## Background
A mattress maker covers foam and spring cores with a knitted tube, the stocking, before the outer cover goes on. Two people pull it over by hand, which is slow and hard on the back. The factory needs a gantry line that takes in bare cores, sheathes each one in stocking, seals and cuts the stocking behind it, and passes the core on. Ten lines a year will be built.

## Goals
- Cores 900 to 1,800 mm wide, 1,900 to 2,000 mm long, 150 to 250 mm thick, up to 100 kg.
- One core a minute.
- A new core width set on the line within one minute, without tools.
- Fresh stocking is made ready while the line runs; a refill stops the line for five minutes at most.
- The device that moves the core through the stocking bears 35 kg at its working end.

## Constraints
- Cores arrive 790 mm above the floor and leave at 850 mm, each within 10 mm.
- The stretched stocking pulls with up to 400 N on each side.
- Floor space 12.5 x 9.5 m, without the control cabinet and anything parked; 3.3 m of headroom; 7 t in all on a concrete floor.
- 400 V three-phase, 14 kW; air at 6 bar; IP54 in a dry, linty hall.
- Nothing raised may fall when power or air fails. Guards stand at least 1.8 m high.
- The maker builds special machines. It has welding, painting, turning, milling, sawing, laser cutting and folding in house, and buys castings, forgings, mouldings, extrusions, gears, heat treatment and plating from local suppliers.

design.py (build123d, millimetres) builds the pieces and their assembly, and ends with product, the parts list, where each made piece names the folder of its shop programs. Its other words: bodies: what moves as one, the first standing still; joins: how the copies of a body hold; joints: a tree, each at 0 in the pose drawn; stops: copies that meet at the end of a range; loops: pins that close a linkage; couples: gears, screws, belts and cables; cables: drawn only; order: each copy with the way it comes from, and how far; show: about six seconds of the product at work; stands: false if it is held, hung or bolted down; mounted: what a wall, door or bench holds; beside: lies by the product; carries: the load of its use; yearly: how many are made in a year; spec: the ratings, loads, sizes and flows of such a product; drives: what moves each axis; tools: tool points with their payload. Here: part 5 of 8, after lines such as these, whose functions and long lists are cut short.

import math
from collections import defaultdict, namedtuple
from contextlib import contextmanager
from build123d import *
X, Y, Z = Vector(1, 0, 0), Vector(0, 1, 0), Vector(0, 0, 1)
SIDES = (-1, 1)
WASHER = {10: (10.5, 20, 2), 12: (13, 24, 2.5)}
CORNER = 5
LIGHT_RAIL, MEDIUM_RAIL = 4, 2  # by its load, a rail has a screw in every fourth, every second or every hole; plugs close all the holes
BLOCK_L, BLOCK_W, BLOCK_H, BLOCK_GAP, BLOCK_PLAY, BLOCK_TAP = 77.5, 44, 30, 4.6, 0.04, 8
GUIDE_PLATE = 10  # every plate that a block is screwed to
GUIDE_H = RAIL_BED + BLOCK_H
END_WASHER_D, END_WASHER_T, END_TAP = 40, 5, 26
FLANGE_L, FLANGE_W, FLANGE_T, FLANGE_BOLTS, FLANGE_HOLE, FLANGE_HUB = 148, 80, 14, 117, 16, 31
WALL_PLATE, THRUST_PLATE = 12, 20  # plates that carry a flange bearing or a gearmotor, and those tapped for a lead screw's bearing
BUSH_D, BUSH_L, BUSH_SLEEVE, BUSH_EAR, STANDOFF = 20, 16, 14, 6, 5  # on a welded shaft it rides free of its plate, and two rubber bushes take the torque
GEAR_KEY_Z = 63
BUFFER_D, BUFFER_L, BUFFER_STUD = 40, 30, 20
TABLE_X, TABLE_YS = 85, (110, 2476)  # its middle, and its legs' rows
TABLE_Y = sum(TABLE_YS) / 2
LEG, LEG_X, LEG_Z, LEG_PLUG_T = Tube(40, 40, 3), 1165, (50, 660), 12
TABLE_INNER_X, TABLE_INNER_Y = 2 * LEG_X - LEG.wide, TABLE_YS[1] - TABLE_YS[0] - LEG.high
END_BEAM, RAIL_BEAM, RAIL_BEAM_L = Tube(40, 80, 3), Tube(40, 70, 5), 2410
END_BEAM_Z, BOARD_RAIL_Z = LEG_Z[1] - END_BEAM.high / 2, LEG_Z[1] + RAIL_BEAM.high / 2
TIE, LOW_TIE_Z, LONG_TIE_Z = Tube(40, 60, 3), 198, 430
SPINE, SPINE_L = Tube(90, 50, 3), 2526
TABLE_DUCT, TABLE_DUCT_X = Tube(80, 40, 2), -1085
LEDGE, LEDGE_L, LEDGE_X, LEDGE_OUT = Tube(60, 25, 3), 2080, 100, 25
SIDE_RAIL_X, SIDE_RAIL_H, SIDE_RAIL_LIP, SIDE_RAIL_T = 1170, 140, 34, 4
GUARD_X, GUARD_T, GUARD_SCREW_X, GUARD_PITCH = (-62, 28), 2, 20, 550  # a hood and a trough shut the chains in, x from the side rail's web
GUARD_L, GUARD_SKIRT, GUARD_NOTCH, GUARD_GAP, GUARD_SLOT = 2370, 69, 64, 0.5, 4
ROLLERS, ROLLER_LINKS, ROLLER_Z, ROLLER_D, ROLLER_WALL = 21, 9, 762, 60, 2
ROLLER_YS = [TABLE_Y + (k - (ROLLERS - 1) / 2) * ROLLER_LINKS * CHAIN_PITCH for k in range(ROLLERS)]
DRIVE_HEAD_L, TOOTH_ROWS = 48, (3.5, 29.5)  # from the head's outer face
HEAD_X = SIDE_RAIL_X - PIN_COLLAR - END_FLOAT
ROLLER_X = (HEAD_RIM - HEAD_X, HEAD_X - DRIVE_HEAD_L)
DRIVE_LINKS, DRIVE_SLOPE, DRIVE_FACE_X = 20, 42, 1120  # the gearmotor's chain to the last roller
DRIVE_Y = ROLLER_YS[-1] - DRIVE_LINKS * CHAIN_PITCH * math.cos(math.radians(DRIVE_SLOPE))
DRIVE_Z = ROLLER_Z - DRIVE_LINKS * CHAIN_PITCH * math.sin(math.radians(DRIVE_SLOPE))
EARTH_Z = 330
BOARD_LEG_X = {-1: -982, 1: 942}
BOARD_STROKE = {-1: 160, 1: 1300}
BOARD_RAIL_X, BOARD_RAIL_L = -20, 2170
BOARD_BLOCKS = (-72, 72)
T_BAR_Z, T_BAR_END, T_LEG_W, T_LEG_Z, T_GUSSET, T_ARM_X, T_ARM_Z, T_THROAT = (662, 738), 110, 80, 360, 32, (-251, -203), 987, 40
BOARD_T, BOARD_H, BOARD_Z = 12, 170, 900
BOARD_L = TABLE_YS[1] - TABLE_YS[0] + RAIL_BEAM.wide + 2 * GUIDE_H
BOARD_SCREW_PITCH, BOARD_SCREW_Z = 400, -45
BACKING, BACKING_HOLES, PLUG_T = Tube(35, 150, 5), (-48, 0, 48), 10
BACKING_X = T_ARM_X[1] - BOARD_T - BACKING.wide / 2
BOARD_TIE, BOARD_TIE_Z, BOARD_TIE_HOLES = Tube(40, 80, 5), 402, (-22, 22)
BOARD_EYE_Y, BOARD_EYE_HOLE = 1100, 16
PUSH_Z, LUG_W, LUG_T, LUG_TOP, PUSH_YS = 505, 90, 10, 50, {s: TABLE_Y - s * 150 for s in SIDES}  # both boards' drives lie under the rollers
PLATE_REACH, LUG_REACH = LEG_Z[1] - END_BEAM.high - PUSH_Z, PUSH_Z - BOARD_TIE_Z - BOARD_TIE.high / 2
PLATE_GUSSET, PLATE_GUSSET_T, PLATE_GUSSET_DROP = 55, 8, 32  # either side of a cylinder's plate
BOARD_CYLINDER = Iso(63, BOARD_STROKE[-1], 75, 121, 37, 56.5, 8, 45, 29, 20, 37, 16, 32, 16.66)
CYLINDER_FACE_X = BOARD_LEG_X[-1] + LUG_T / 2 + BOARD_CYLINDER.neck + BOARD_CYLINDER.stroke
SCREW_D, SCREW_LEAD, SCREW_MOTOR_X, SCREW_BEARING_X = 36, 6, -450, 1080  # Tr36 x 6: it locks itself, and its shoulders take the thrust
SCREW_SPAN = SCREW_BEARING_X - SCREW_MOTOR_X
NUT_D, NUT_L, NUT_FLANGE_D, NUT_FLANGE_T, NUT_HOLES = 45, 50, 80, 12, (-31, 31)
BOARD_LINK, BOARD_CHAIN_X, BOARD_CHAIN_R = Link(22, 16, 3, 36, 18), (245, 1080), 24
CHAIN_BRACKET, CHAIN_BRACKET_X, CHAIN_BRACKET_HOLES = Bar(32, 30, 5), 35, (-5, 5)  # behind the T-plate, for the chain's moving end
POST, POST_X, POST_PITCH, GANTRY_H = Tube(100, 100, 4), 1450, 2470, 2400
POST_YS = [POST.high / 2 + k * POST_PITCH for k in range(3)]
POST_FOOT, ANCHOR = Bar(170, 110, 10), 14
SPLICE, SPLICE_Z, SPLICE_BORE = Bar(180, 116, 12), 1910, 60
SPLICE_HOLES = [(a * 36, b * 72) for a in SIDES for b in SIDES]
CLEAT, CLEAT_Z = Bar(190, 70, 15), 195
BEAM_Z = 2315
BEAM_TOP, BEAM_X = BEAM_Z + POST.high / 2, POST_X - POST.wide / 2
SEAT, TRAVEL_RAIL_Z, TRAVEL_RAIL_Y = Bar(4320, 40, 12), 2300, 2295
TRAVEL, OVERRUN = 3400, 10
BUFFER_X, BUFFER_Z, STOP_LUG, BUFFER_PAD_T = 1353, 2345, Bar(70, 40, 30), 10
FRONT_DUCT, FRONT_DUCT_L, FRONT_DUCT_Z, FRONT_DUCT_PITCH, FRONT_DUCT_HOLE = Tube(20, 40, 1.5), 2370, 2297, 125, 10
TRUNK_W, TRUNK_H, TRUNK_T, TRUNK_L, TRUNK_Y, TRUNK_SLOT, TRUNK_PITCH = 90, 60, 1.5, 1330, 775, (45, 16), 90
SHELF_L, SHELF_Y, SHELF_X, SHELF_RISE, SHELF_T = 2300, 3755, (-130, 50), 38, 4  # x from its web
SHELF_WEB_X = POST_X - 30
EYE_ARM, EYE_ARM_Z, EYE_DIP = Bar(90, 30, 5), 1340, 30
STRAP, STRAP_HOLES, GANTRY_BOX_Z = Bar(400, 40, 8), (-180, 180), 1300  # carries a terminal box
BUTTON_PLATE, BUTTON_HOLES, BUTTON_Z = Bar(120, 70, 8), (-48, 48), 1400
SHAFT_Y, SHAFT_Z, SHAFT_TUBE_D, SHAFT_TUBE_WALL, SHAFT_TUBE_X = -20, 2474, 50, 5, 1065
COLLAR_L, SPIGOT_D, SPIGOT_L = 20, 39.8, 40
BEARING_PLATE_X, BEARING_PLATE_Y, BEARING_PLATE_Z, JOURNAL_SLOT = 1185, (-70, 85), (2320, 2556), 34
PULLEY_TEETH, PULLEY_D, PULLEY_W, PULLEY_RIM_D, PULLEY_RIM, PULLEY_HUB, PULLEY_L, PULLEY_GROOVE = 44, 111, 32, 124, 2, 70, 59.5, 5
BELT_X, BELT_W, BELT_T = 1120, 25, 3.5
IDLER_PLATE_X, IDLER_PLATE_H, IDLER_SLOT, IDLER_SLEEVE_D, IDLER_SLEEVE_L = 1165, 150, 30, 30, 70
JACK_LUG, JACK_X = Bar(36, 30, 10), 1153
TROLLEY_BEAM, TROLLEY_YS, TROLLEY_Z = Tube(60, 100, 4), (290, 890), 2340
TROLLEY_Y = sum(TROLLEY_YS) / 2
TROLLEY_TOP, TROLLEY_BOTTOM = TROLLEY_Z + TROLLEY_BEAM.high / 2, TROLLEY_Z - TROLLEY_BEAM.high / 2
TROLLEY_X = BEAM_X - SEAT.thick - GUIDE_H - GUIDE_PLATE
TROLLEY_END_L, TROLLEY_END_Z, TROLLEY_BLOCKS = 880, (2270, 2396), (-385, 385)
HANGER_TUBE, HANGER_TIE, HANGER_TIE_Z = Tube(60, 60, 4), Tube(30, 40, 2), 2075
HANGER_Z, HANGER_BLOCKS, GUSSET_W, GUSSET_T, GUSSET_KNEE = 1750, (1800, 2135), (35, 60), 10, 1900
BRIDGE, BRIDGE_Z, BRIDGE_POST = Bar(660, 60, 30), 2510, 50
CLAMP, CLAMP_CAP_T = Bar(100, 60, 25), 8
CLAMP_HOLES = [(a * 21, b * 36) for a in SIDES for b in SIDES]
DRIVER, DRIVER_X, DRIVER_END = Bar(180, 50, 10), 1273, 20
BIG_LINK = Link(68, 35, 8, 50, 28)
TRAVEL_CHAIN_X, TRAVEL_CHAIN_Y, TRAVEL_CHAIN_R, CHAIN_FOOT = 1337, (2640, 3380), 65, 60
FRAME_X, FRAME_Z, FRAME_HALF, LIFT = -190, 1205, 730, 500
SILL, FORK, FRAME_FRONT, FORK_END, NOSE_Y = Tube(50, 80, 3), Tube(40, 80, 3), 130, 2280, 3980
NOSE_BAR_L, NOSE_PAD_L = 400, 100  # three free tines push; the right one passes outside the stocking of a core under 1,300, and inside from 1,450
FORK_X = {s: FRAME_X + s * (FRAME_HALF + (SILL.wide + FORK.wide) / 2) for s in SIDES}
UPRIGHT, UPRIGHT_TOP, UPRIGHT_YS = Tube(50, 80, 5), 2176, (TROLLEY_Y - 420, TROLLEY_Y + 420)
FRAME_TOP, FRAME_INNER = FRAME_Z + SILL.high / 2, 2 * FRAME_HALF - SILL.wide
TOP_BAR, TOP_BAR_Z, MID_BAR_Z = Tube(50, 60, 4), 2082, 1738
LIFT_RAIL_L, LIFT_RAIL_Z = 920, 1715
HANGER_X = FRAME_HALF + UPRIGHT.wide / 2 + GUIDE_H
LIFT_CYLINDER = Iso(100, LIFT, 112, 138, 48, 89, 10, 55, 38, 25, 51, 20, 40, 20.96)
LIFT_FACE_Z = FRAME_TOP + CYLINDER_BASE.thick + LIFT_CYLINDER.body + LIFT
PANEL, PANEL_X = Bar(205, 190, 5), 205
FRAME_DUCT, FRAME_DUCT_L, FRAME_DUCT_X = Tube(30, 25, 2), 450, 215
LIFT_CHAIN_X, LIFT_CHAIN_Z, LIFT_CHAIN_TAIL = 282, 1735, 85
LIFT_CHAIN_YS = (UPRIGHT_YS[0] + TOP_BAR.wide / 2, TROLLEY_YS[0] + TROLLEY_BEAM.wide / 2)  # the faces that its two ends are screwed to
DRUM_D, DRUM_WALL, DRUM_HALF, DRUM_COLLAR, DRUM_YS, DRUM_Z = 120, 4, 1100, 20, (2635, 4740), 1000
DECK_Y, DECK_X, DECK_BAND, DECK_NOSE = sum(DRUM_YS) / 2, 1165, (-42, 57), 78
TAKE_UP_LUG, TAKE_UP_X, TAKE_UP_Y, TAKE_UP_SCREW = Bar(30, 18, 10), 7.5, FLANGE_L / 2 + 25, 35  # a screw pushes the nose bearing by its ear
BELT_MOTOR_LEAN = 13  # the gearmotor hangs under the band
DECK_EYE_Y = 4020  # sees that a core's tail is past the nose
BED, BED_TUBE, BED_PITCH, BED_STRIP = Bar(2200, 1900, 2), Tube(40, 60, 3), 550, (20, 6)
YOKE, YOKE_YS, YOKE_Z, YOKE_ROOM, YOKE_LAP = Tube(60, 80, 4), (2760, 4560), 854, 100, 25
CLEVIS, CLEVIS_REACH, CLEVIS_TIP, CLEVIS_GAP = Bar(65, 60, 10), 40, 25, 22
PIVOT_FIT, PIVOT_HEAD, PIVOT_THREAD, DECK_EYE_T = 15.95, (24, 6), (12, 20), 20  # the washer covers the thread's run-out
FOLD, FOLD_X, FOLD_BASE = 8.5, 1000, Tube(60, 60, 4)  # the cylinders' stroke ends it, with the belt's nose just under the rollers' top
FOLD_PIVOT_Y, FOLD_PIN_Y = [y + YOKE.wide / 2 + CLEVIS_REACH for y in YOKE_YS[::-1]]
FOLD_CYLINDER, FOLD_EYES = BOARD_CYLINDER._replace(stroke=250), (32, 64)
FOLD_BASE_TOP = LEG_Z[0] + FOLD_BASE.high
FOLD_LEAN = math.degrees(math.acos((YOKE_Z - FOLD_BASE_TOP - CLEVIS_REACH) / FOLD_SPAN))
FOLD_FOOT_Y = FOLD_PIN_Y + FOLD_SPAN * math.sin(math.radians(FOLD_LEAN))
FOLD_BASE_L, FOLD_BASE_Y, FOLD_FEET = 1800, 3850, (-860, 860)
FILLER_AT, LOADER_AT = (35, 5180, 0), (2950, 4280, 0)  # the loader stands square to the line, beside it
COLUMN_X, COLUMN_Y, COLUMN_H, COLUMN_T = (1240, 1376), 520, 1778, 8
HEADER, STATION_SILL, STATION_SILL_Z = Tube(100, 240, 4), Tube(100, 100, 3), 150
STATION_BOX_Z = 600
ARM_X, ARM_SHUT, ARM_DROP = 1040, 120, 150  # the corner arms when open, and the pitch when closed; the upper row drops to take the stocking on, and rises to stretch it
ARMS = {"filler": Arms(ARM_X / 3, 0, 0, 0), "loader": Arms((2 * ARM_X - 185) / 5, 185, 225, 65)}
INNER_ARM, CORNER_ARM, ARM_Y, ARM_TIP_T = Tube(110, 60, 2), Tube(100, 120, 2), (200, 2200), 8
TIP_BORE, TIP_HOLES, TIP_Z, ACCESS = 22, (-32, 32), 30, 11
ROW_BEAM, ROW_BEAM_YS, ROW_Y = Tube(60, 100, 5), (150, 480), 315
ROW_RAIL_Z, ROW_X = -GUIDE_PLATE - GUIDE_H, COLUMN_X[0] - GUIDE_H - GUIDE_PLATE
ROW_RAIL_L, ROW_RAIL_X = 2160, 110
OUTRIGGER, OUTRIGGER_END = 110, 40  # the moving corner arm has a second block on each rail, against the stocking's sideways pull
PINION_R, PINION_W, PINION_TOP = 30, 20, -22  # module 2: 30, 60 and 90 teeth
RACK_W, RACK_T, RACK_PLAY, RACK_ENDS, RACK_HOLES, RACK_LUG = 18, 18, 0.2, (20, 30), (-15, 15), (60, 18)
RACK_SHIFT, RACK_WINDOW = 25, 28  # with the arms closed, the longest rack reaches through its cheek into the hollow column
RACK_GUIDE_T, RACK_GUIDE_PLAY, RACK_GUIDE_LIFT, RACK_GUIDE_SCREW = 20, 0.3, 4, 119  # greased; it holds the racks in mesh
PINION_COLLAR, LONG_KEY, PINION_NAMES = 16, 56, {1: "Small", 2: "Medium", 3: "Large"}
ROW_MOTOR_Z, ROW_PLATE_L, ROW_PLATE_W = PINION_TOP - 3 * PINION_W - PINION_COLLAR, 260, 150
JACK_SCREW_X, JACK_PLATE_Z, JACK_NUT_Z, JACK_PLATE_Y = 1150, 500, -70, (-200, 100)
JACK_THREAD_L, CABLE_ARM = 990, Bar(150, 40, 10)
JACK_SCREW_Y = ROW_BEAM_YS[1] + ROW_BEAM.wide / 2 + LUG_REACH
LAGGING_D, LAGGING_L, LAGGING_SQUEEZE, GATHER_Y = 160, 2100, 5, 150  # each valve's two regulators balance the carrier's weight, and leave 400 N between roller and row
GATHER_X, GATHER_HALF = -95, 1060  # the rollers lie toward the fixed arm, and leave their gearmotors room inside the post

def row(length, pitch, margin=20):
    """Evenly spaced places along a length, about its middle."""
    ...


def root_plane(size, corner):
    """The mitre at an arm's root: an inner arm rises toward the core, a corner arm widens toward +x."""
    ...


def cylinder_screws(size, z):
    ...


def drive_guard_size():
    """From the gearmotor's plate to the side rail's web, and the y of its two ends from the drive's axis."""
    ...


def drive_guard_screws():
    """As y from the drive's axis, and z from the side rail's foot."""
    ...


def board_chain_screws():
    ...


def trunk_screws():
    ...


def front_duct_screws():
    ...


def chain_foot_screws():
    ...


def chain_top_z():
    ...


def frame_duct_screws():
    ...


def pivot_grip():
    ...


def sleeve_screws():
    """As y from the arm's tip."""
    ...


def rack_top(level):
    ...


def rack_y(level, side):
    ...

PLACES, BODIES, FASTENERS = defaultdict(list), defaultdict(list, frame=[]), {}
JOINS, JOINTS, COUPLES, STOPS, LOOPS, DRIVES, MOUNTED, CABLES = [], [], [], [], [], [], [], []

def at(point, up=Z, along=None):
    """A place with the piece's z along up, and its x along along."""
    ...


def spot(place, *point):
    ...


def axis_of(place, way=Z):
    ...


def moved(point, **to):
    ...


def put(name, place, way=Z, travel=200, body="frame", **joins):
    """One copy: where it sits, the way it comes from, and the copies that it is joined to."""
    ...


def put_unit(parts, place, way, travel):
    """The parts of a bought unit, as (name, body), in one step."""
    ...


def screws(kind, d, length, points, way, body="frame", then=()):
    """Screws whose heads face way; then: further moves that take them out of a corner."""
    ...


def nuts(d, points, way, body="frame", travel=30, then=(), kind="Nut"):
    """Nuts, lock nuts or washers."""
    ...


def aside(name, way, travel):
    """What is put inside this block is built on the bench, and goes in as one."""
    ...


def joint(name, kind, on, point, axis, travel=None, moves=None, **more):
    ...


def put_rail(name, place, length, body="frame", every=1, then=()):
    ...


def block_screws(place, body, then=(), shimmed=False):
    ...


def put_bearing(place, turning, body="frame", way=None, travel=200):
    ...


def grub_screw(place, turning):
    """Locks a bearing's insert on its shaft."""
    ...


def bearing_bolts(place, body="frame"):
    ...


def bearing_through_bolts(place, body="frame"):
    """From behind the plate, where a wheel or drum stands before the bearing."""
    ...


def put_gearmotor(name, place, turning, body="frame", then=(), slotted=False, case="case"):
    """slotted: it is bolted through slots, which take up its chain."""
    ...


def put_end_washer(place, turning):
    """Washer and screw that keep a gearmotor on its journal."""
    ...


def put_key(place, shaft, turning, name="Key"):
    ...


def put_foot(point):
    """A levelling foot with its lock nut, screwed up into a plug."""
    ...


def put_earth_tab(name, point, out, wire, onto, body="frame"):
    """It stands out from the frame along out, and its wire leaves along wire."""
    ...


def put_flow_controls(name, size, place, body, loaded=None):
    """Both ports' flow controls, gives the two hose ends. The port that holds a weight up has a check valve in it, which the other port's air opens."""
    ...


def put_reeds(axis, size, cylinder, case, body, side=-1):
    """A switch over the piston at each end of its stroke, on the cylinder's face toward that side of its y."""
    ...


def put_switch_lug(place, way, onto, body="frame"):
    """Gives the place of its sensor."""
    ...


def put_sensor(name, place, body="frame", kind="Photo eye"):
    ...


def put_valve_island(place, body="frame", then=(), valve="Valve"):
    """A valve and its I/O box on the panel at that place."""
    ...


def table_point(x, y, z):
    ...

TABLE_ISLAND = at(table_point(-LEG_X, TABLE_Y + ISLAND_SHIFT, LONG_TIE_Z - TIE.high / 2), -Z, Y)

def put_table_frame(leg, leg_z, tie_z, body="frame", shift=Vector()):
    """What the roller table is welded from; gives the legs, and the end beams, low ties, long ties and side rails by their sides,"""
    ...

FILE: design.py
def lay_table_frame():
    ends = dict(zip(SIDES, TABLE_YS))
    with aside("table frame", Z, 1000):
        legs, beams, ties, long_ties, rails, eye = put_table_frame("Table leg", LEG_Z[0], LOW_TIE_Z)
        for (s, e), leg in legs.items():
            put("Leg plug", at(table_point(s * LEG_X, ends[e], LEG_Z[0])), -Z, weld=leg)
        put("Table spine", at(table_point(0, TABLE_Y, LOW_TIE_Z - (TIE.high + SPINE.high) / 2)), -Z, weld=ties.values())
        put("Table duct", at(table_point(TABLE_DUCT_X, TABLE_Y, LOW_TIE_Z + (TIE.high + TABLE_DUCT.high) / 2)), -Y, 2600, weld=ties.values())
        put("Chain ledge", at(table_point(LEDGE_X, ends[-1] - END_BEAM.wide / 2 - LEDGE_OUT + LEDGE.wide / 2, LEG_Z[1] - END_BEAM.high - LEDGE.high / 2)), -Y, weld=beams[-1])
        middles = {s: put("Table middle beam", at(table_point(0, y, END_BEAM_Z)), X, 2500, weld=rails.values()) for s, y in PUSH_YS.items()}
        for name, x, s in (("Screw motor plate", SCREW_MOTOR_X, 1), ("Screw bearing plate", SCREW_BEARING_X, 1), ("Board cylinder plate", CYLINDER_FACE_X, -1)):
            plate = put(name, at(table_point(x, PUSH_YS[s], PUSH_Z)), -s * Y, weld=middles[s])
        for e in SIDES:
            level = PUSH_Z + PLATE_REACH - PLATE_GUSSET_DROP + STATION_SILL.high / 2 - 2 * STATION_SILL.wall
            put("Cylinder gusset", at(table_point(CYLINDER_FACE_X, PUSH_YS[-1] + e * (END_BEAM.wide + PLATE_GUSSET_T) / 2, level)), e * Y, 60, weld=[plate, middles[-1]])
        put_earth_tab("table", table_point(LEG_X + LEG.wide / 2, ends[-1], EARTH_Z), X, -Z, legs[1, -1])
        put("Valve panel", TABLE_ISLAND, -X, weld=long_ties[-1])
        for x, y in [(s * LEG_X, y) for s in SIDES for y in TABLE_YS]:
            put_foot(table_point(x, y, 0))
    put_sensor("table", eye)


BOARD_CHAIN_END = table_point(BOARD_LEG_X[1] + CHAIN_BRACKET_X, TABLE_YS[0] - (END_BEAM.wide + LEDGE_OUT) / 2, LEG_Z[1] - END_BEAM.high + BOARD_LINK.high + 2 * BOARD_CHAIN_R)


def put_t_plate(place, way, body, with_chain):
    if not with_chain:
        put("T-plate", place, way, body=body)
        return
    with aside("chain plate", way, 200):
        plate = put("T-plate", place, body=body)
        put("Chain bracket", at(BOARD_CHAIN_END), -way, 40, body, weld=plate)
        put("Board chain loop", at(BOARD_CHAIN_END, along=-Y), -way, 40, body)
        screws("Cap screw", 3, 8, [BOARD_CHAIN_END + Vector(0, y, CHAIN_BRACKET.thick) for y in CHAIN_BRACKET_HOLES], Z, body)


def lay_boards():
    """Gives the hose ends of the left board's cylinder, and the place of the right board's gearmotor."""
    faces = {e: y + e * RAIL_BEAM.wide / 2 for e, y in zip(SIDES, TABLE_YS)}
    for e, y in faces.items():
        put_rail("Board rail", at(table_point(BOARD_RAIL_X, y, BOARD_RAIL_Z), e * Y), BOARD_RAIL_L, every=MEDIUM_RAIL)
    for s, body in zip(SIDES, ("left board", "right board")):
        x = BOARD_LEG_X[s]
        with aside(f"{body} tie", -Y, 2700):
            tie = put("Board tie", at(table_point(x, TABLE_Y, BOARD_TIE_Z)), body=body)
            for e in SIDES:
                put("Tie plug", at(table_point(x, TABLE_Y + e * (BOARD_L - PLUG_T) / 2, BOARD_TIE_Z)), e * Y, body=body, weld=tie)
            put("Rod lug" if s < 0 else "Nut lug", at(table_point(x, PUSH_YS[s], PUSH_Z)), body=body, weld=tie)
        for e, y in faces.items():
            blocks = [at(table_point(x + s * b, y, BOARD_RAIL_Z), e * Y) for b in BOARD_BLOCKS]
            for place in blocks:
                put("Guide block", place, s * X, 400, body)
            put_t_plate(at(table_point(x, y + e * (GUIDE_H + GUIDE_PLATE / 2), 0), along=-s * X), e * Y, body, s > 0 > e)
            for place in blocks:
                block_screws(place, body)
            screws("Button screw", 8, 20, [table_point(x, y + e * (GUIDE_H + GUIDE_PLATE), BOARD_TIE_Z + z) for z in BOARD_TIE_HOLES], e * Y, body)
        joint(body, "slide", "frame", table_point(x, faces[-1], BOARD_RAIL_Z), -s * X, (0, BOARD_STROKE[s]))
    cylinder = at(table_point(CYLINDER_FACE_X, PUSH_YS[-1], PUSH_Z), -X, Y)
    parts = put_unit([("Board cylinder body", "frame"), ("Board cylinder rod", "left board")], cylinder, X, 280)
    screws("Cap screw", 8, 20, [spot(cylinder, p) for p in cylinder_screws(BOARD_CYLINDER, LUG_T)], -X, then=[-20 * X, 150 * Y])
    put("Rod nut", at(table_point(BOARD_LEG_X[-1] - LUG_T / 2, PUSH_YS[-1], PUSH_Z), -X), -X, 40, "left board")
    hoses = put_flow_controls("Flow control", BOARD_CYLINDER, cylinder, "frame")
    put_reeds("left board", BOARD_CYLINDER, cylinder, parts[0], "frame", 1)
    put_valve_island(TABLE_ISLAND)
    STOPS.extend({"joint": "left board", "at": end, "between": parts} for end in (0, BOARD_STROKE[-1]))
    DRIVES.append({"joint": "left board", "by": parts, "rated": 1170, "peak": 1680, "speed": 200})

    nut_place = at(table_point(BOARD_LEG_X[1] + LUG_T / 2, PUSH_YS[1], PUSH_Z), X)
    nut = put("Board nut", nut_place, X, 60, "right board")
    screws("Cap screw", 8, 20, [spot(nut_place, x, 0, NUT_FLANGE_T) for x in NUT_HOLES], X, "right board")
    motor, bearing = at(table_point(SCREW_MOTOR_X, PUSH_YS[1], PUSH_Z), -X, -Z), at(table_point(SCREW_BEARING_X, PUSH_YS[1], PUSH_Z), X, Y)
    screw = put("Board screw", motor, X, SCREW_SPAN + 300, "board screw")
    put_bearing(bearing, "board screw")
    bearing_bolts(bearing)
    grub_screw(bearing, "board screw")
    put_key(motor * Pos(0, 0, GEAR_KEY_Z), screw, "board screw")
    parts = put_gearmotor("Screw gearmotor", motor, "board screw")
    joint("board screw", "hinge", "frame", motor.position, X)
    COUPLES.append({"follows": "board screw", "drive": "right board", "ratio": 360 / SCREW_LEAD, "between": [screw, nut], "unit": True})
    DRIVES.append({"joint": "right board", "by": parts, "rated": 2000, "peak": 2700, "speed": 28})  # its inverter limits the thrust to what the board's tie bears
    return hoses, motor


def lay_rollers(name, carrier="frame", shift=Vector()):
    """The rollers of one table, with their chains and drive; gives the place of the gearmotor."""
    def point(x, y, z):
        return table_point(x, y, z) + shift

    drive, heads, motor = f"{name}s", [], at(point(DRIVE_FACE_X, DRIVE_Y, DRIVE_Z), -X, -Z)
    parts = put_gearmotor("Roller gearmotor", motor, drive, carrier, slotted=True)
    with aside(f"{name} drive shaft", X, 250):
        shaft = put("Sprocket shaft", motor, body=drive)
        put_key(motor * Pos(0, 0, GEAR_KEY_Z), shaft, drive)
    put_end_washer(motor, drive)
    joint(drive, "hinge", carrier, motor.position, -X)
    DRIVES.append({"joint": drive, "by": parts, "rated": 40, "peak": 70, "speed": 640})
    for k, y in enumerate(ROLLER_YS, 1):
        body = f"{name} {k}"
        with aside(body, Z, 150):
            tube = put("Roller tube", at(point(ROLLER_X[0], y, ROLLER_Z), X), body=body)
            ends = {s: put("Plain head" if s < 0 else "Sprocket head", at(point(s * HEAD_X, y, ROLLER_Z), s * X), s * X, 40, body, weld=tube) for s in SIDES}
            for s, head in ends.items():
                outer, _ = put_unit([("Roller bearing outer", body), ("Roller bearing inner", carrier)], at(point(s * HEAD_X, y, ROLLER_Z), -s * X), s * X, 30)
                JOINS.append([outer, head, "press"])
                put("Roller pin", at(point(s * SIDE_RAIL_X, y, ROLLER_Z), -s * X), s * X, 30, carrier)
        heads.append(ends[1])
        joint(body, "hinge", carrier, point(0, y, ROLLER_Z), -X)
    for s in SIDES:
        screws("Button screw", 8, 20, [point(s * (SIDE_RAIL_X + SIDE_RAIL_T), y, ROLLER_Z) for y in ROLLER_YS], s * X, carrier)
    centre = point(HEAD_X - TOOTH_ROWS[0], (ROLLER_YS[-1] + DRIVE_Y) / 2, (ROLLER_Z + DRIVE_Z) / 2)
    chain = put("Drive chain", at(centre, X, Y.rotate(Axis.X, DRIVE_SLOPE)), "wound", body=carrier)
    COUPLES.append({"follows": f"{name} {ROLLERS}", "drive": drive, "between": [heads[-1], shaft], "belt": chain})
    for k in range(ROLLERS - 1, 0, -1):
        chain = put("Roller chain", at(point(HEAD_X - TOOTH_ROWS[1 - k % 2], (ROLLER_YS[k - 1] + ROLLER_YS[k]) / 2, ROLLER_Z), X), "wound", body=carrier)
        COUPLES.append({"follows": f"{name} {k}", "drive": f"{name} {k + 1}", "between": [heads[k - 1], heads[k]], "belt": chain})
    guard = at(point(SIDE_RAIL_X, TABLE_Y, LEG_Z[1] + SIDE_RAIL_H))
    with aside(f"{name} hood", Z, 200):
        hood = put("Chain guard", guard, body=carrier)
        for e in SIDES:
            put("Guard end", guard * at((0, e * GUARD_L / 2, -GUARD_SKIRT / 2), -e * Y), e * Y, 60, carrier, weld=hood)
    screws("Button screw", 4, 6, [spot(guard, GUARD_SCREW_X, y, GUARD_T) for y in row(TABLE_INNER_Y, GUARD_PITCH)], Z, carrier)
    foot = point(DRIVE_FACE_X + WALL_PLATE, DRIVE_Y, LEG_Z[1])
    put("Drive guard", at(foot + Y * sum(drive_guard_size()[1]) / 2), X, 100, carrier)
    screws("Button screw", 4, 6, [foot + Vector(GUARD_T, y, z) for y, z in drive_guard_screws()], X, carrier)
    return motor


def lay_board_faces():
    for s, body in zip(SIDES, ("left board", "right board")):
        place = at(table_point(BOARD_LEG_X[s], TABLE_Y, BOARD_Z), along=-s * X)
        with aside(body, Z, 300):
            backing = put("Board backing", place * Pos(BACKING_X, 0, 0), body=body)
            for e in SIDES:
                put("Backing plug", place * Pos(BACKING_X, e * (BOARD_L - PLUG_T) / 2, 0), -s * e * Y, body=body, weld=backing)
            put("Side board", place * Pos(T_ARM_X[1], 0, 0), -s * X, body=body)
            screws("Sunk screw", 5, 20, [spot(place, T_ARM_X[1], y, BOARD_SCREW_Z) for y in row(BOARD_L, BOARD_SCREW_PITCH, 100)], -s * X, body)
        for e in SIDES:
            screws("Button screw", 8, 20, [spot(place, BACKING_X, -s * e * (BOARD_L / 2 + GUIDE_PLATE), z) for z in BACKING_HOLES], e * Y, body)
    put_sensor("board", place * at((BACKING_X - BACKING.wide / 2, BOARD_EYE_Y, 0), -X), body)
    ledge = table_point(BOARD_CHAIN_X[0], TABLE_YS[0] - (END_BEAM.wide + LEDGE_OUT) / 2, LEG_Z[1] - END_BEAM.high)
    put("Board chain", at(ledge, along=-Y), -X, 900)
    screws("Cap screw", 3, 8, [(TABLE_X + x, ledge.Y, ledge.Z + BOARD_LINK.wall / 2) for x in board_chain_screws()], Z, then=[20 * Z, -60 * Y])


def travel_rail_place(side, y):
    return at((side * (BEAM_X - SEAT.thick), y, TRAVEL_RAIL_Z), -side * X)


GANTRY_BOX = at((POST_X, POST_YS[1] + POST.high / 2 + STRAP.thick, GANTRY_BOX_Z), Y, -X)
STOP_BUTTON = at((BEAM_X - BUTTON_PLATE.thick, POST_YS[1], BUTTON_Z), -X, Y)

def lay_gantry():
    """Gives the two pairs of buffers."""
    corners = [(s, y) for y in POST_YS for s in SIDES]
    for s, y in corners:
        with aside(f"post {len(PLACES['Post']) + 1}", Z, 100):
            post = put("Post", at((s * POST_X, y, POST_FOOT.thick)))
            MOUNTED.append(put("Post foot", at((s * POST_X, y, 0), along=X if y < POST_YS[-1] else -X), -Z, weld=post))
            put("Splice flange", at((s * POST_X, y, SPLICE_Z), -Z), weld=post)
            if y == POST_YS[0]:
                put("Post cleat", at((s * BEAM_X, y, CLEAT_Z), along=-s * X), -s * X, weld=post)
            if (s, y) == corners[0]:
                arm = put("Switch lug", at((s * BEAM_X, y, EYE_ARM_Z), -Y, X), X, weld=post)
                eye = put_switch_lug(at((s * BEAM_X + EYE_ARM.long / 2, y - EYE_ARM.thick, EYE_ARM_Z), -X.rotate(Axis.Y, EYE_DIP), -Y), -Y, arm)  # looks down on a core as it comes in
            if (s, y) == (1, POST_YS[1]):
                put("Box strap", GANTRY_BOX, Y, weld=post)
                put("Button plate", STOP_BUTTON, -X, weld=post)
                put_earth_tab("gantry", (POST_X, y + POST.high / 2, GANTRY_BOX_Z + STRAP.long), Y, -Z, post)
            if s > 0 and y < POST_YS[-1]:
                put_earth_tab("front post" if y == POST_YS[0] else "middle post", (BEAM_X, y, EARTH_Z), -X, -Z, post)
    with aside("top frame", Z, 300):
        heads, beams = {}, {}
        front = put("Front beam", at((0, POST_YS[0], BEAM_Z)))
        for k, y in enumerate(POST_YS):
            for s in SIDES:
                if k:
                    beams[s, k] = put("Long beam", at((s * POST_X, y - POST_PITCH / 2, BEAM_Z)), weld=heads[s, k - 1])
                heads[s, k] = put("Post head", at((s * POST_X, y, SPLICE_Z + SPLICE.thick)), s * X, weld=beams[s, k] if k else front)
                put("Splice flange", at((s * POST_X, y, SPLICE_Z)), -Z, weld=heads[s, k])
                put("Post cap", at((s * POST_X, y, GANTRY_H)), weld=heads[s, k])
        rear = put("Rear beam", at((0, POST_YS[-1], BEAM_Z)), weld=[heads[s, 2] for s in SIDES])
        stop_y = TROLLEY_Y + TROLLEY_END_L / 2 + TRAVEL + BUFFER_L
        for s in SIDES:
            put("Rail seat", at((s * BEAM_X, TRAVEL_RAIL_Y, TRAVEL_RAIL_Z), -s * X), -s * X, weld=[beams[s, 1], beams[s, 2]])
            put("Stop lug", at((s * BEAM_X, stop_y + STOP_LUG.thick / 2, BUFFER_Z), along=-s * X), -s * X, weld=beams[s, 2])
            put("Buffer pad", at((s * BUFFER_X, POST.high, BUFFER_Z)), Y, weld=front)
            put("Bearing plate", at((s * (BEARING_PLATE_X + WALL_PLATE / 2), SHAFT_Y, SHAFT_Z)), weld=front)
            plate = put("Idler plate", at((s * (IDLER_PLATE_X + WALL_PLATE / 2), POST_YS[-1], SHAFT_Z)), weld=rear)
            put("Jack lug", at((s * JACK_X, POST_YS[-1] - (POST.wide + JACK_LUG.thick) / 2, SHAFT_Z), along=-s * X), -Y, weld=plate)
        put("Chain shelf", at((SHELF_WEB_X, SHELF_Y, BEAM_TOP)), weld=beams[1, 2])
        lugs = []
        for y, beam in ((TROLLEY_Y - TROLLEY_END_L / 2 + BUFFER_L, beams[-1, 1]), (stop_y - 2 * BUFFER_L, beams[-1, 2])):
            lugs.append(put_switch_lug(at((EYE_ARM.wide / 2 - EYE_ARM.long - TROLLEY_X - GUIDE_PLATE / 2, y, BEAM_Z - POST.high / 2), -Z), -Z, beam))
        for y in trunk_screws():
            put("Trunking boss", at((POST_X, y, BEAM_Z - POST.high / 2)), -Z, weld=beams[1, 1])
    bolts = [Vector(s * POST_X + a, y + b, SPLICE_Z) for s, y in corners for a, b in SPLICE_HOLES]
    screws("Bolt", 10, 35, [p + SPLICE.thick * Z for p in bolts], Z)
    nuts(10, [p - SPLICE.thick * Z for p in bolts], -Z)
    put("Front duct", at((0, -FRONT_DUCT.wide / 2, FRONT_DUCT_Z)), -Y)
    screws("Cap screw", 4, 10, [(x, -FRONT_DUCT.wall, FRONT_DUCT_Z) for x in front_duct_screws()], -Y, then=[-30 * Y])
    put("Trunking", at((POST_X, TRUNK_Y, BEAM_Z - POST.high / 2)), -Z, 100)
    screws("Cap screw", 6, 12, [(POST_X, y, BEAM_Z - POST.high / 2 - TRUNK_H) for y in trunk_screws()], -Z)
    for s in SIDES:
        put_rail("Travel rail", travel_rail_place(s, TRAVEL_RAIL_Y), SEAT.long, every=MEDIUM_RAIL, then=[-400 * s * X, 800 * Z])
        for y in TROLLEY_BLOCKS:
            put("Guide block", travel_rail_place(s, TROLLEY_Y + y), [(TRAVEL_RAIL_Y + SEAT.long / 2 + BLOCK_L - TROLLEY_Y - y) * Y, -200 * s * X], body="trolley")
    buffers = [[put("Buffer", at((s * BUFFER_X, y, BUFFER_Z), way), way, 60) for s in SIDES] for y, way in ((POST.high + BUFFER_PAD_T, Y), (stop_y, -Y))]
    for name, place in zip(("front", "rear"), lugs):
        put_sensor(name, place, kind="Limit switch")
    put_sensor("post", eye)
    return buffers


def lift_rail_place(side, y, z):
    return at((FRAME_X + side * (FRAME_HALF + UPRIGHT.wide / 2), y, z), side * X, Z)


def lay_trolley(buffers):
    """Gives the bases of the two belt clamps."""
    body = "trolley"
    with aside(body, Z, 900):
        ends, beams = {-1: put("Trolley end", at((-TROLLEY_X - GUIDE_PLATE / 2, TROLLEY_Y, 0)), body=body)}, []
        for y in TROLLEY_YS:
            beams.append(put("Trolley beam", at((0, y, TROLLEY_Z)), body=body, weld=ends[-1]))
        ends[1] = put("Trolley end", at((TROLLEY_X + GUIDE_PLATE / 2, TROLLEY_Y, 0)), X, body=body, weld=beams)
        for s in SIDES:
            x = FRAME_X + s * (HANGER_X + GUIDE_PLATE)
            tube = put("Hanger tube", at((x + s * HANGER_TUBE.wide / 2, TROLLEY_Y, TROLLEY_BOTTOM - HANGER_TUBE.high / 2)), -Z, body=body, weld=beams)
            gussets = []
            for y in UPRIGHT_YS:
                hanger = put("Hanger", at((FRAME_X + s * HANGER_X, y, 0), along=s * X), -s * X, body=body, weld=tube)
                gussets.append(put("Hanger gusset", at((x, y, 0), along=s * X), s * X, body=body, weld=[tube, hanger]))
            put("Hanger tie", at((x + s * (GUSSET_W[1] - CORNER - HANGER_TIE.wide / 2), TROLLEY_Y, HANGER_TIE_Z)), s * X, body=body, weld=gussets)
        for y, beam in zip(TROLLEY_YS, beams):
            put("Bridge post", at((FRAME_X, y, BRIDGE_Z)), body=body, weld=beam)
        clamps = [put("Clamp base", at((s * BELT_X, TROLLEY_YS[0], TROLLEY_TOP)), body=body, weld=beams[0]) for s in SIDES]
        put("Chain driver", at((DRIVER_X, TROLLEY_YS[1], TROLLEY_TOP)), body=body, weld=beams[1])
    for s in SIDES:
        for y in TROLLEY_BLOCKS:
            block_screws(travel_rail_place(s, TROLLEY_Y + y), body)
    joint("travel", "slide", "frame", (0, TROLLEY_Y, TRAVEL_RAIL_Z), Y, (-OVERRUN, TRAVEL), body)
    STOPS.extend({"joint": "travel", "at": end, "between": [ends[-1], pair[0]]} for end, pair in zip((-OVERRUN, TRAVEL), buffers))
    return clamps


LIFT_ISLAND = at((PANEL_X, TROLLEY_Y + 2 * CORNER, FRAME_TOP))
NOSE_POINT = Vector(FRAME_X, NOSE_Y - SILL.wide / 2, FRAME_Z)


def lay_hanging_frame():
    """Gives the nose bar and the cylinder's hose ends."""
    body = "lift"
    with aside("hanging frame", -Y, 4300):
        sills, bars = {-1: put("Frame sill", at((FRAME_X - FRAME_HALF, TROLLEY_Y, FRAME_Z)), body=body)}, []
        for y in (UPRIGHT_YS[0], TROLLEY_Y, UPRIGHT_YS[1]):
            bars.append(put("Frame bar", at((FRAME_X, y, FRAME_Z)), body=body, weld=sills[-1]))
        sills[1] = put("Frame sill", at((FRAME_X + FRAME_HALF, TROLLEY_Y, FRAME_Z)), X, body=body, weld=bars)
        forks = [put("Frame fork", at((FORK_X[s], 0, FRAME_Z)), s * X, body=body, weld=sills[s]) for s in SIDES]
        bar = put("Fork bar", at((FRAME_X, FORK_END - SILL.wide / 2, FRAME_Z)), body=body, weld=forks)
        tine = put("Nose tine", at((FRAME_X, 0, FRAME_Z)), body=body, weld=bar)
        nose = put("Nose bar", at(NOSE_POINT), body=body, weld=tine)
        for s, fork in zip(SIDES, forks):
            put("Nose pad", at(moved(NOSE_POINT, x=FORK_X[s] - s * (NOSE_PAD_L - FORK.wide) / 2)), body=body, weld=fork)
        uprights = {(s, y): put("Upright", at((FRAME_X + s * FRAME_HALF, y, FRAME_TOP), along=s * X), body=body, weld=sills[s]) for s in SIDES for y in UPRIGHT_YS}
        for y in UPRIGHT_YS:
            put("Top bar", at((FRAME_X, y, TOP_BAR_Z)), body=body, weld=[uprights[s, y] for s in SIDES])
        for s in SIDES:
            put("Mid bar", at((FRAME_X + s * FRAME_HALF, TROLLEY_Y, MID_BAR_Z)), s * X, body=body, weld=[uprights[s, y] for y in UPRIGHT_YS])
        put("Cylinder base", at((FRAME_X, TROLLEY_Y, FRAME_TOP)), body=body, weld=bars[1])
        put("Valve panel", LIFT_ISLAND, body=body, weld=bars[1])
        for s, y in uprights:
            put_rail("Lift rail", lift_rail_place(s, y, LIFT_RAIL_Z), LIFT_RAIL_L, body, MEDIUM_RAIL)
            for z in HANGER_BLOCKS:
                put("Guide block", lift_rail_place(s, y, z), Z, 500, "trolley")
    for s, y in uprights:
        for z in HANGER_BLOCKS:
            block_screws(lift_rail_place(s, y, z), "trolley")
    cylinder = at((FRAME_X, TROLLEY_Y, LIFT_FACE_Z))
    parts = put_unit([("Lift cylinder body", body), ("Lift cylinder rod", "trolley")], cylinder, Z, 1300)
    screws("Cap screw", 10, 30, [spot(cylinder, p) for p in cylinder_screws(LIFT_CYLINDER, FRAME_TOP - LIFT_FACE_Z)], -Z, body, then=[-100 * Z])
    put("Rod extension", at((FRAME_X, TROLLEY_Y, BRIDGE_Z)), Z, 100, "trolley")
    put("Bridge", at((FRAME_X, TROLLEY_Y, BRIDGE_Z)), Z, 250, "trolley")
    screws("Bolt", 12, 50, [(FRAME_X, y, BRIDGE_Z + BRIDGE.thick) for y in TROLLEY_YS], Z, "trolley")
    nuts(20, [(FRAME_X, TROLLEY_Y, BRIDGE_Z + BRIDGE.thick)], Z, "trolley", 200, kind="Lock nut")
    hoses = put_flow_controls("Large flow control", LIFT_CYLINDER, cylinder, body, 0)
    put_reeds("lift", LIFT_CYLINDER, cylinder, parts[0], body)
    put_valve_island(LIFT_ISLAND, body)
    put("Frame duct", at((FRAME_DUCT_X, UPRIGHT_YS[0], FRAME_TOP + FRAME_DUCT.high / 2)), Z, 60, body)
    screws("Cap screw", 3, 8, [(x, UPRIGHT_YS[0], FRAME_TOP + FRAME_DUCT.wall) for x in frame_duct_screws()], Z, body, then=[30 * Z])
    joint("lift", "slide", "trolley", (FRAME_X, TROLLEY_Y, FRAME_Z), Z, (0, LIFT))
    STOPS.extend({"joint": "lift", "at": end, "between": parts} for end in (0, LIFT))
    DRIVES.append({"joint": "lift", "by": parts, "rated": 3100, "peak": 4400, "speed": 200})
    return nose, hoses


def put_cross_shaft(body, centre, along, arm, wheel, motor_name=None, carrier="frame", kind="Cross shaft", half=SHAFT_TUBE_X):
    """A shaft with two keyed wheels, slid into its plates along arm; gives the wheels, the gearmotor's parts and its place."""
    ends, plate = {s: at(centre + s * half * along, s * along, arm) for s in SIDES}, half + BEARING_PLATE_X - SHAFT_TUBE_X
    bearings = {s: at(centre + s * plate * along, -s * along, s * along.cross(arm)) for s in SIDES}
    motor, wheels, parts = at(centre + (plate + WALL_PLATE + STANDOFF) * along, along, arm), {}, None
    with aside(body, -arm, 200):
        tube = put(kind, at(centre, along=along), body=body)
        journals = {s: put("Drive journal" if motor_name and s > 0 else "Idle journal", ends[s], s * along, 80, body, weld=tube) for s in SIDES}
        for s in SIDES:
            put_key(ends[s] * Pos(0, 0, COLLAR_L + PULLEY_L / 2), journals[s], body)
            wheels[s] = put(wheel, ends[s] * Pos(0, 0, BELT_X - SHAFT_TUBE_X), s * along, 280, body)
            put_bearing(bearings[s], body, carrier, s * along)
            grub_screw(bearings[s], body)
        if motor_name:
            put_key(motor * Pos(0, 0, GEAR_KEY_Z), journals[1], body)
    for s in SIDES:
        bearing_through_bolts(bearings[s], carrier)
    if motor_name:
        parts = put_gearmotor(motor_name, motor, body, carrier)
        put_end_washer(motor, body)
    joint(body, "hinge", carrier, centre, along)
    return wheels, parts, motor


def lay_travel_drive(clamps):
    """Gives the place of the gearmotor."""
    body = "cross shaft"
    pulleys, parts, motor = put_cross_shaft(body, Vector(0, SHAFT_Y, SHAFT_Z), X, Y, "Drive pulley", "Travel gearmotor")
    for s, idler, clamp in zip(SIDES, ("left idler", "right idler"), clamps):
        place = at((s * BELT_X, POST_YS[-1], SHAFT_Z), s * X)
        _, pulley = put_unit([("Idler sleeve", "frame"), ("Idler pulley", idler)], place, Z, 150)
        screws("Bolt", 16, 100, [spot(place, 0, 0, IDLER_PLATE_X - BELT_X - IDLER_SLEEVE_L)], -s * X)
        nuts(16, [spot(place, 0, 0, IDLER_PLATE_X - BELT_X + WALL_PLATE)], s * X)
        screws("Bolt", 8, 50, [(s * JACK_X, POST_YS[-1] - IDLER_SLEEVE_D / 2 - 50, SHAFT_Z)], -Y)
        belt = put("Travel belt", at((s * BELT_X, (SHAFT_Y + POST_YS[-1]) / 2, SHAFT_Z), X), "wound")
        cap = Vector(s * BELT_X, TROLLEY_YS[0], TROLLEY_TOP + CLAMP.thick + BELT_T)
        put("Clamp cap", at(cap), -s * X, 100, "trolley")
        screws("Cap screw", 6, 25, [cap + Vector(*p, CLAMP_CAP_T) for p in CLAMP_HOLES], Z, "trolley")
        joint(idler, "hinge", "frame", place.position, X)
        COUPLES.append({"follows": idler, "drive": body, "between": [pulley, pulleys[s]], "belt": belt})
    COUPLES.insert(0, {"follows": body, "drive": "travel", "between": [clamp, pulleys[1]], "belt": belt})
    DRIVES.append({"joint": "travel", "by": parts, "rated": 1400, "peak": 2400, "speed": 410, "brake": True})
    return motor


def lay_energy_chains():
    floor = BEAM_TOP + SHELF_RISE
    put("Travel chain", at((TRAVEL_CHAIN_X, TRAVEL_CHAIN_Y[0], floor)))
    screws("Cap screw", 4, 10, [(x, y, floor + BIG_LINK.wall / 2) for x, y in chain_foot_screws()], Z, then=[-100 * X])
    put("Travel chain end", at((DRIVER_X + DRIVER.thick, TROLLEY_YS[1], chain_top_z())), body="trolley")
    screws("Cap screw", 6, 25, [(DRIVER_X, TROLLEY_YS[1] + s * DRIVER.wide / 4, chain_top_z()) for s in SIDES], -X, "trolley")
    for name, body, y, z in (("Lift chain loop", "lift", LIFT_CHAIN_YS[0], TOP_BAR_Z), ("Lift chain strand", "trolley", LIFT_CHAIN_YS[1], TROLLEY_Z)):
        put(name, at((LIFT_CHAIN_X, y, z)), Y, 200, body)
        screws("Cap screw", 4, 10, [(LIFT_CHAIN_X + s * BIG_LINK.wide / 4, y + BIG_LINK.wall / 2, z) for s in SIDES], Y, body, then=[20 * Y, 600 * Z])


def put_clevis(pin, up, base, body="frame"):
    for s in SIDES:
        put("Clevis lug", at(pin + s * X * (CLEVIS_GAP + CLEVIS.thick) / 2, up), up, 80, body, weld=base)


def put_pivot(pin, side, body="frame"):
    put("Pivot pin", at(pin + side * X * pivot_grip() / 2, side * X), side * X, 80, body)
    d = PIVOT_THREAD[0]
    nuts(d, [pin - side * X * pivot_grip() / 2], -side * X, body, kind="Washer")
    nuts(d, [pin - side * X * (pivot_grip() / 2 + WASHER[d][2])], -side * X, body, kind="Lock nut")


def put_drum(name, origin, across, arm, journal="Drum journal", kind="Drum tube", half=DRUM_HALF):
    """A drum with that journal at its far end, where a gearmotor's torque arm points along arm; gives its tube, its journals, its bearings' places and its gearmotor's."""
    tube, plate = put(kind, at(origin, along=across), body=name), half + DECK_X - DRUM_HALF
    bearings = [at(origin + s * plate * across, -s * across, arm.cross(across)) for s in SIDES]
    motor = at(origin + (plate + WALL_PLATE + STANDOFF) * across, across, arm)
    journals = [put(journal if s > 0 else "Drum journal", at(origin + s * half * across, s * across, arm), s * across, 80, name, weld=tube) for s in SIDES]
    return tube, journals, bearings, motor


def put_drum_bearings(name, bearings, body):
    for place in bearings:
        put_bearing(place, name, body, -axis_of(place))
        grub_screw(place, name)


def put_lagged_roller(name, centre, across, arm, body, gearmotor=None):
    """A drum with its sleeve, slid into its plates along arm; gearmotor: the hand of its case, if it is driven. Gives that one's place."""
    with aside(name, -arm, 200):
        tube, journals, bearings, motor = put_drum(name, centre, across, arm, "Drum drive journal" if gearmotor else "Drum journal", "Gather tube", GATHER_HALF)
        put("Roller lagging", at(centre, along=across), across, 2 * LAGGING_L, name, glue=tube)
        put_drum_bearings(name, bearings, body)
        if gearmotor:
            put_key(motor * Pos(0, 0, GEAR_KEY_Z), journals[1], name)
    for bearing in bearings:
        bearing_through_bolts(bearing, body)
    if gearmotor:
        DRIVES.append({"joint": name, "by": put_gearmotor("Gather gearmotor", motor, name, body, case=gearmotor), "rated": 42, "peak": 70, "speed": 420})
        put_end_washer(motor, name)
    return motor


def take_up_point(side, y, z):
    """Behind the bearing of the nose drum at y and z."""
    return table_point(side * (DECK_X - TAKE_UP_X), y + TAKE_UP_Y, z)


def take_up_screws(y, z, body):
    screws("Cap screw", 8, TAKE_UP_SCREW, [take_up_point(s, y, z) + Y * (FLANGE_L / 2 + TAKE_UP_SCREW - TAKE_UP_Y) for s in SIDES], Y, body)


FOLD_ISLAND = at(table_point(0, FOLD_FOOT_Y, FOLD_BASE_TOP))


def lay_folding_belt():
    """Gives the gearmotor's place and the cylinders' hose ends."""
    pivots, tops, feet = [{s: table_point(s * FOLD_X, y, z) for s in SIDES} for y, z in ((FOLD_PIVOT_Y, YOKE_Z), (FOLD_PIN_Y, YOKE_Z), (FOLD_FOOT_Y, FOLD_BASE_TOP + CLEVIS_REACH))]
    level = FOLD_BASE_TOP - FOLD_BASE.high / 2
    with aside("fold base", Z, 1000):
        runners = {-1: put("Fold runner", at(table_point(-FOLD_X, FOLD_BASE_Y, level)))}
        crosses = [put("Fold cross tube", at(table_point(0, y, level)), weld=runners[-1]) for y in (FOLD_FOOT_Y, FOLD_PIVOT_Y)]
        runners[1] = put("Fold runner", at(table_point(FOLD_X, FOLD_BASE_Y, level)), X, weld=crosses)
        legs = []
        for s, runner in runners.items():
            legs.append(put("Fold leg", at(table_point(s * FOLD_X, FOLD_PIVOT_Y, FOLD_BASE_TOP)), weld=runner))
            cap = put("Fold leg cap", at(pivots[s] - CLEVIS_REACH * Z), weld=legs[-1])
            put_clevis(pivots[s], Z, cap)
            put_clevis(feet[s], Z, runner)
            for y in FOLD_FEET:
                put("Leg plug", at(table_point(s * FOLD_X, FOLD_BASE_Y + y, LEG_Z[0])), -Z, weld=runner)
        put("Valve panel", FOLD_ISLAND, weld=crosses[0])
        put_earth_tab("fold base", table_point(FOLD_X + FOLD_BASE.wide / 2, FOLD_BASE_Y + FOLD_FEET[0], level), X, -Y, runners[1])
        put("Fold cross tube", at(table_point(0, FOLD_PIVOT_Y, YOKE_Z - 2 * YOKE_ROOM)), Y, weld=legs)
        for s in SIDES:
            for y in FOLD_FEET:
                put_foot(table_point(s * FOLD_X, FOLD_BASE_Y + y, 0))
    put_valve_island(FOLD_ISLAND)
    body, drums = "fold", {}
    with aside("deck", Z, 400):
        sides = {-1: put("Deck side", at(table_point(-DECK_X - WALL_PLATE / 2, DECK_Y, DRUM_Z)), body=body)}
        seats = [table_point(0, DECK_Y + y, DRUM_Z + DRUM_D / 2 - BED.thick - BED_STRIP[1]) for y in row(BED.wide, BED_PITCH)]
        tubes = [put("Bed tube", at(seat - Z * BED_TUBE.high / 2), body=body, weld=sides[-1]) for seat in seats]
        sides[1] = put("Deck side", at(table_point(DECK_X + WALL_PLATE / 2, DECK_Y, DRUM_Z)), X, body=body, weld=tubes)
        yokes = []
        for y in YOKE_YS:
            straps = [put("Yoke strap", at(table_point(s * (DECK_X - WALL_PLATE / 2), y, YOKE_Z + YOKE.high / 2)), -Z, body=body, weld=sides[s]) for s in SIDES]
            yokes.append(put("Deck yoke", at(table_point(0, y, YOKE_Z)), -Z, body=body, weld=straps))
        put("Torque lug", at(table_point(DECK_X + WALL_PLATE / 2, DRUM_YS[1], DRUM_Z)), body=body, weld=sides[1])
        strips = [put("Bed strip", at(seat), body=body, weld=tube) for seat, tube in zip(seats, tubes)]
        put("Slider bed", at(table_point(0, DECK_Y, DRUM_Z + DRUM_D / 2)), body=body, weld=strips)
        eye = put_switch_lug(at(table_point(-DECK_X - CORNER, DECK_EYE_Y, DRUM_Z + DECK_BAND[1]), -X, Z), Z, sides[-1], body)
        for s in SIDES:
            put_clevis(tops[s], Y, yokes[0], body)
            put("Deck eye", at(pivots[s], Y), Y, body=body, weld=yokes[1])
            put("Take-up lug", at(take_up_point(s, DRUM_YS[0], DRUM_Z), along=-s * X), Z, body=body, weld=sides[s])
        for name, y, journal in zip(("nose drum", "deck belt"), DRUM_YS, ("Drum journal", "Drum drive journal")):
            with aside(name, -Z, 300):
                drums[name], journals, bearings, motor = put_drum(name, table_point(0, y, DRUM_Z), X, Z.rotate(Axis.X, BELT_MOTOR_LEAN), journal)
                bearings = [at(place.position, axis_of(place), Y) for place in bearings]
                put_drum_bearings(name, bearings, body)
                if y == DRUM_YS[1]:
                    put_key(motor * Pos(0, 0, GEAR_KEY_Z), journals[1], name)
            for place in bearings:
                bearing_through_bolts(place, body)
        take_up_screws(DRUM_YS[0], DRUM_Z, body)
        parts = put_gearmotor("Belt gearmotor", motor, "deck belt", body)
        put_end_washer(motor, "deck belt")
        belt = put("Deck belt", at(table_point(0, DECK_Y, DRUM_Z), X), "wound", body=body)
        put_sensor("deck", eye, body)
    joint(body, "hinge", "frame", table_point(0, FOLD_PIVOT_Y, YOKE_Z), X, (0, FOLD))
    for name, y in zip(drums, DRUM_YS):
        joint(name, "hinge", body, table_point(0, y, DRUM_Z), -X)
    COUPLES.append({"follows": "nose drum", "drive": "deck belt", "between": list(drums.values()), "belt": belt})
    DRIVES.append({"joint": "deck belt", "by": parts, "rated": 80, "peak": 130, "speed": 420})
    hoses = []
    for s, name in zip(SIDES, ("left fold cylinder", "right fold cylinder")):
        put_pivot(pivots[s], -s)
        way, rod = Z.rotate(Axis.X, FOLD_LEAN), name.replace("cylinder", "rod")
        place = at(feet[s] + way * (FOLD_EYES[0] + FOLD_CYLINDER.body + FOLD_CYLINDER.stroke), way, X.cross(way) * -1)
        parts = put_unit([("Fold cylinder body", name), ("Fold cylinder rod", rod)], place, axis_of(place, X), 100)
        put_pivot(feet[s], -s)
        put_pivot(tops[s], -s, body)
        hoses += put_flow_controls("Flow control", FOLD_CYLINDER, place, name, 1)
        joint(name, "hinge", "frame", feet[s], X, (-2, 15))
        joint(rod, "slide", name, feet[s], way, (-FOLD_CYLINDER.stroke, 0))
        LOOPS.append({"between": [rod, body], "at": list(tops[s]), "axis": list(X)})
    put_reeds(body, FOLD_CYLINDER, place, parts[0], name, 1)
    DRIVES.append({"joint": body, "by": parts, "rated": 4400, "peak": 6200, "speed": 5})  # both cylinders; one is named
    return motor, hoses


def put_pinion_drive(name, motor, turning, body, levels):
    """A gearmotor with three pinions, or wheels, on its shaft; gives the gearmotor's parts and the wheels."""
    way = -axis_of(motor)
    parts = put_gearmotor(name, motor, turning, body)
    with aside(f"{turning} shaft", way, 160):
        shaft = put("Pinion shaft", motor, body=turning)
        put_key(motor * Pos(0, 0, GEAR_KEY_Z), shaft, turning)
        put_key(motor * Pos(0, 0, -PINION_COLLAR - 1.5 * PINION_W), shaft, turning, "Long key")
    put_end_washer(motor, turning)
    wheels = [put(wheel, motor * Pos(0, 0, -PINION_COLLAR - depth), way, 80, turning) for wheel, depth in levels]
    end = -PINION_COLLAR - 3 * PINION_W
    put("End washer", motor * at((0, 0, end), -Z), way, 30, turning)
    screws("Bolt", 10, 25, [spot(motor, 0, 0, end - END_WASHER_T)], way, turning)
    return parts, wheels


def arm_gaps(station, k):
    """How many gaps that close lie between the fixed arm and arm k."""
    return k + 3 - (k > 0 and ARMS[station].twin > 0)


def arm_x(station, k):
    arms = ARMS[station]
    return arm_gaps(station, k) * (arms.pitch - arms.closed / 3) + arms.twin * (k > 0) - ARM_X


def put_arm(station, place, k, far, body):
    """Arm k of a row, from -3 (fixed) to 3, with its slide, cap, tip, sleeve and its rack or the racks' guides; gives the slide and the rack."""
    level, corner, side, shift = abs(arm_gaps(station, k) - 3), abs(k) == 3, math.copysign(1, far * k), far * RACK_SHIFT
    kind, size = ("Corner", CORNER_ARM) if corner else ("Inner", INNER_ARM)
    up, out, rack, root = axis_of(place), axis_of(place, Y), None, place * Pos(0, ARM_Y[0], 0)
    if corner and side > 0:
        root *= Pos(0, 0, size.high) * Rot(0, 180, 0)
    with aside(f"arm {len(PLACES['Inner arm']) + len(PLACES['Corner arm']) + 1}", up, 150):
        slide = put("Corner slide", place * at((0, ROW_Y, 0), along=far * X), body=body) if k == 3 else put("Arm slide", place, body=body)
        arm = put(f"{kind} arm", root, up, body=body, weld=slide)
        cap = root * root_plane(size, corner).location
        put(f"{kind} cap", cap, axis_of(cap), 60, body, weld=arm)
        put(f"{kind} tip", place * Pos(0, ARM_Y[1], 0), out, body=body, weld=arm)
        if level:
            name = PINION_NAMES[level]
            seat = place * at((shift, rack_y(level, side), rack_top(level)), along=side * X)
            put(f"{name} rack lug", seat, -up, body=body, weld=slide)
            rack = put(f"{name} rack" if station == "filler" else f"{name} {station} rack", seat, -up, body=body)
            screws("Cap screw", 6, 30, [spot(seat, x, 0, -RACK_T) for x in RACK_HOLES], -up, body)
        elif k == 0:
            for s in SIDES:
                put("Rack guide", place * at((shift, ROW_Y, 0), along=s * X), -up, body=body, weld=slide)
        put(f"{kind} sleeve", place * Pos(0, ARM_Y[1], 0), -up, body=body, glue=arm)
        if not corner:
            screws("Button screw", 6, 70, [spot(place, 0, ARM_Y[1] + y, size.high) for y in sleeve_screws()], up, body)
        if k and not corner:
            screws("Button screw", 8, 10, [spot(place, x, ARM_Y[1], TIP_Z) for x in TIP_HOLES], out, body)
    return slide, rack

def lay_row(station, name, place, body, jacked):
    """One row of seven arms; gives its gearmotor's place, and its cheeks by the station's sides."""
    up, across, out = [axis_of(place, way) for way in (Z, X, Y)]
    far = round(up.Z)  # the side of the row, in its own x, that moves most
    cheeks = {-1: put("Row cheek", place * Pos(-ROW_X - GUIDE_PLATE / 2, 0, 0), body=body)}
    beams = [put("Row beam", place * at((0, y, ROW_RAIL_Z - ROW_BEAM.high / 2), along=far * X), across, body=body, weld=cheeks[-1]) for y in ROW_BEAM_YS]
    cheeks[1] = put("Row cheek", place * Pos(ROW_X + GUIDE_PLATE / 2, 0, 0), across, body=body, weld=beams)
    for y, beam in zip(ROW_BEAM_YS, beams):
        put("Fixed pad", place * Pos(-far * ARM_X, y, ROW_RAIL_Z), up, body=body, weld=beam)
        put("Pad shim", place * Pos(-far * ARM_X, y, ROW_RAIL_Z), up, 20, body)
    for s in SIDES * jacked:
        put("Nut lug", place * at((s * JACK_SCREW_X, JACK_SCREW_Y, JACK_NUT_Z), Y, Z), out, body=body, weld=beams[1])
    gaps, xs = [{k: of(station, k) for k in (-3, 3, -2, 2, -1, 1, 0)} for of in (arm_gaps, arm_x)]
    arms = {k: body if k == -3 else f"{name} arm {4 if gaps[k] == 3 else k + 4}" for k in gaps}
    pushed, (pitch, twin, closed, _) = [k for k in range(-2, 4) if gaps[k] != 3], ARMS[station]
    for y in ROW_BEAM_YS:
        put_rail("Row rail", place * at((far * ROW_RAIL_X, y, ROW_RAIL_Z), along=far * X), ROW_RAIL_L, body, MEDIUM_RAIL)
        for k, x in [(k, xs[k]) for k in range(-2, 4)] + [(3, xs[3] + OUTRIGGER)]:
            put("Guide block", place * Pos(far * x, y, ROW_RAIL_Z), [far * across * (ROW_RAIL_X + ROW_RAIL_L / 2 + BLOCK_L / 2 + 1 - x), 80 * up], body=arms[k])
    slides, racks = {}, {}
    for k, arm in arms.items():
        slides[k], racks[k] = put_arm(station, place * Pos(far * xs[k], 0, 0), k, far, arm)
        for y, depth in zip(ROW_BEAM_YS, (0, (CORNER_ARM if abs(k) == 3 else INNER_ARM).high)):
            block_screws(place * Pos(far * xs[k], y, ROW_RAIL_Z), arm, [depth * up] if depth else (), k == -3)
            if k == 3:
                block_screws(place * Pos(far * (xs[k] + OUTRIGGER), y, ROW_RAIL_Z), arm)
    if twin:
        put("Twin tie", place * Pos(far * (xs[0] + twin / 2), ROW_Y, 0), up, body=arms[0], weld=[slides[0], slides[1]])
    motor, turning, width = place * at((far * (xs[0] + RACK_SHIFT), ROW_Y, ROW_MOTOR_Z), -Z, Y), f"{name} pinions", f"{name} width"
    with aside(f"{name} drive", -up, 200):
        put("Row motor plate", motor, body=arms[0])
        parts, pinions = put_pinion_drive("Width gearmotor", motor, turning, arms[0], [(f"{PINION_NAMES[3 - k]} pinion", (k + 1) * PINION_W) for k in range(3)])
    screws("Cap screw", 8, 25, [spot(motor, s * RACK_GUIDE_SCREW, 0, 0) for s in SIDES], -up, arms[0], then=[-50 * up])
    for k in (0, *pushed):
        travel = [gaps[k] * (end - closed / 3) for end in (0, pitch - ARM_SHUT)]
        joint(arms[k] if k else width, "slide", body, spot(place, far * xs[k], ROW_Y, ROW_RAIL_Z), -far * across, travel, arms[k])
    joint(turning, "hinge", arms[0], motor.position, up)
    COUPLES.append({"follows": turning, "drive": width, "ratio": 1 / math.radians(3 * PINION_R), "between": [pinions[0], racks[-3]], "unit": True})
    COUPLES.extend({"follows": arms[k], "drive": turning, "ratio": math.radians(gaps[k] * PINION_R), "between": [racks[k], pinions[3 - abs(gaps[k] - 3)]], "unit": True} for k in pushed)
    DRIVES.append({"joint": width, "by": parts, "rated": 1000, "peak": 1600, "speed": 33})
    return motor, {far * s: cheek for s, cheek in cheeks.items()}


FILLER, LOADER = at(FILLER_AT), at(LOADER_AT, along=-Y)
LOADER_CABLE_ARM = at((COLUMN_X[1], COLUMN_Y - 2 * CABLE_ARM.wide, COLUMN_H - CABLE_ARM.wide))
STATION_BOX = at((sum(COLUMN_X) / 2, CORNER - STRAP.thick, STATION_BOX_Z), -Y)
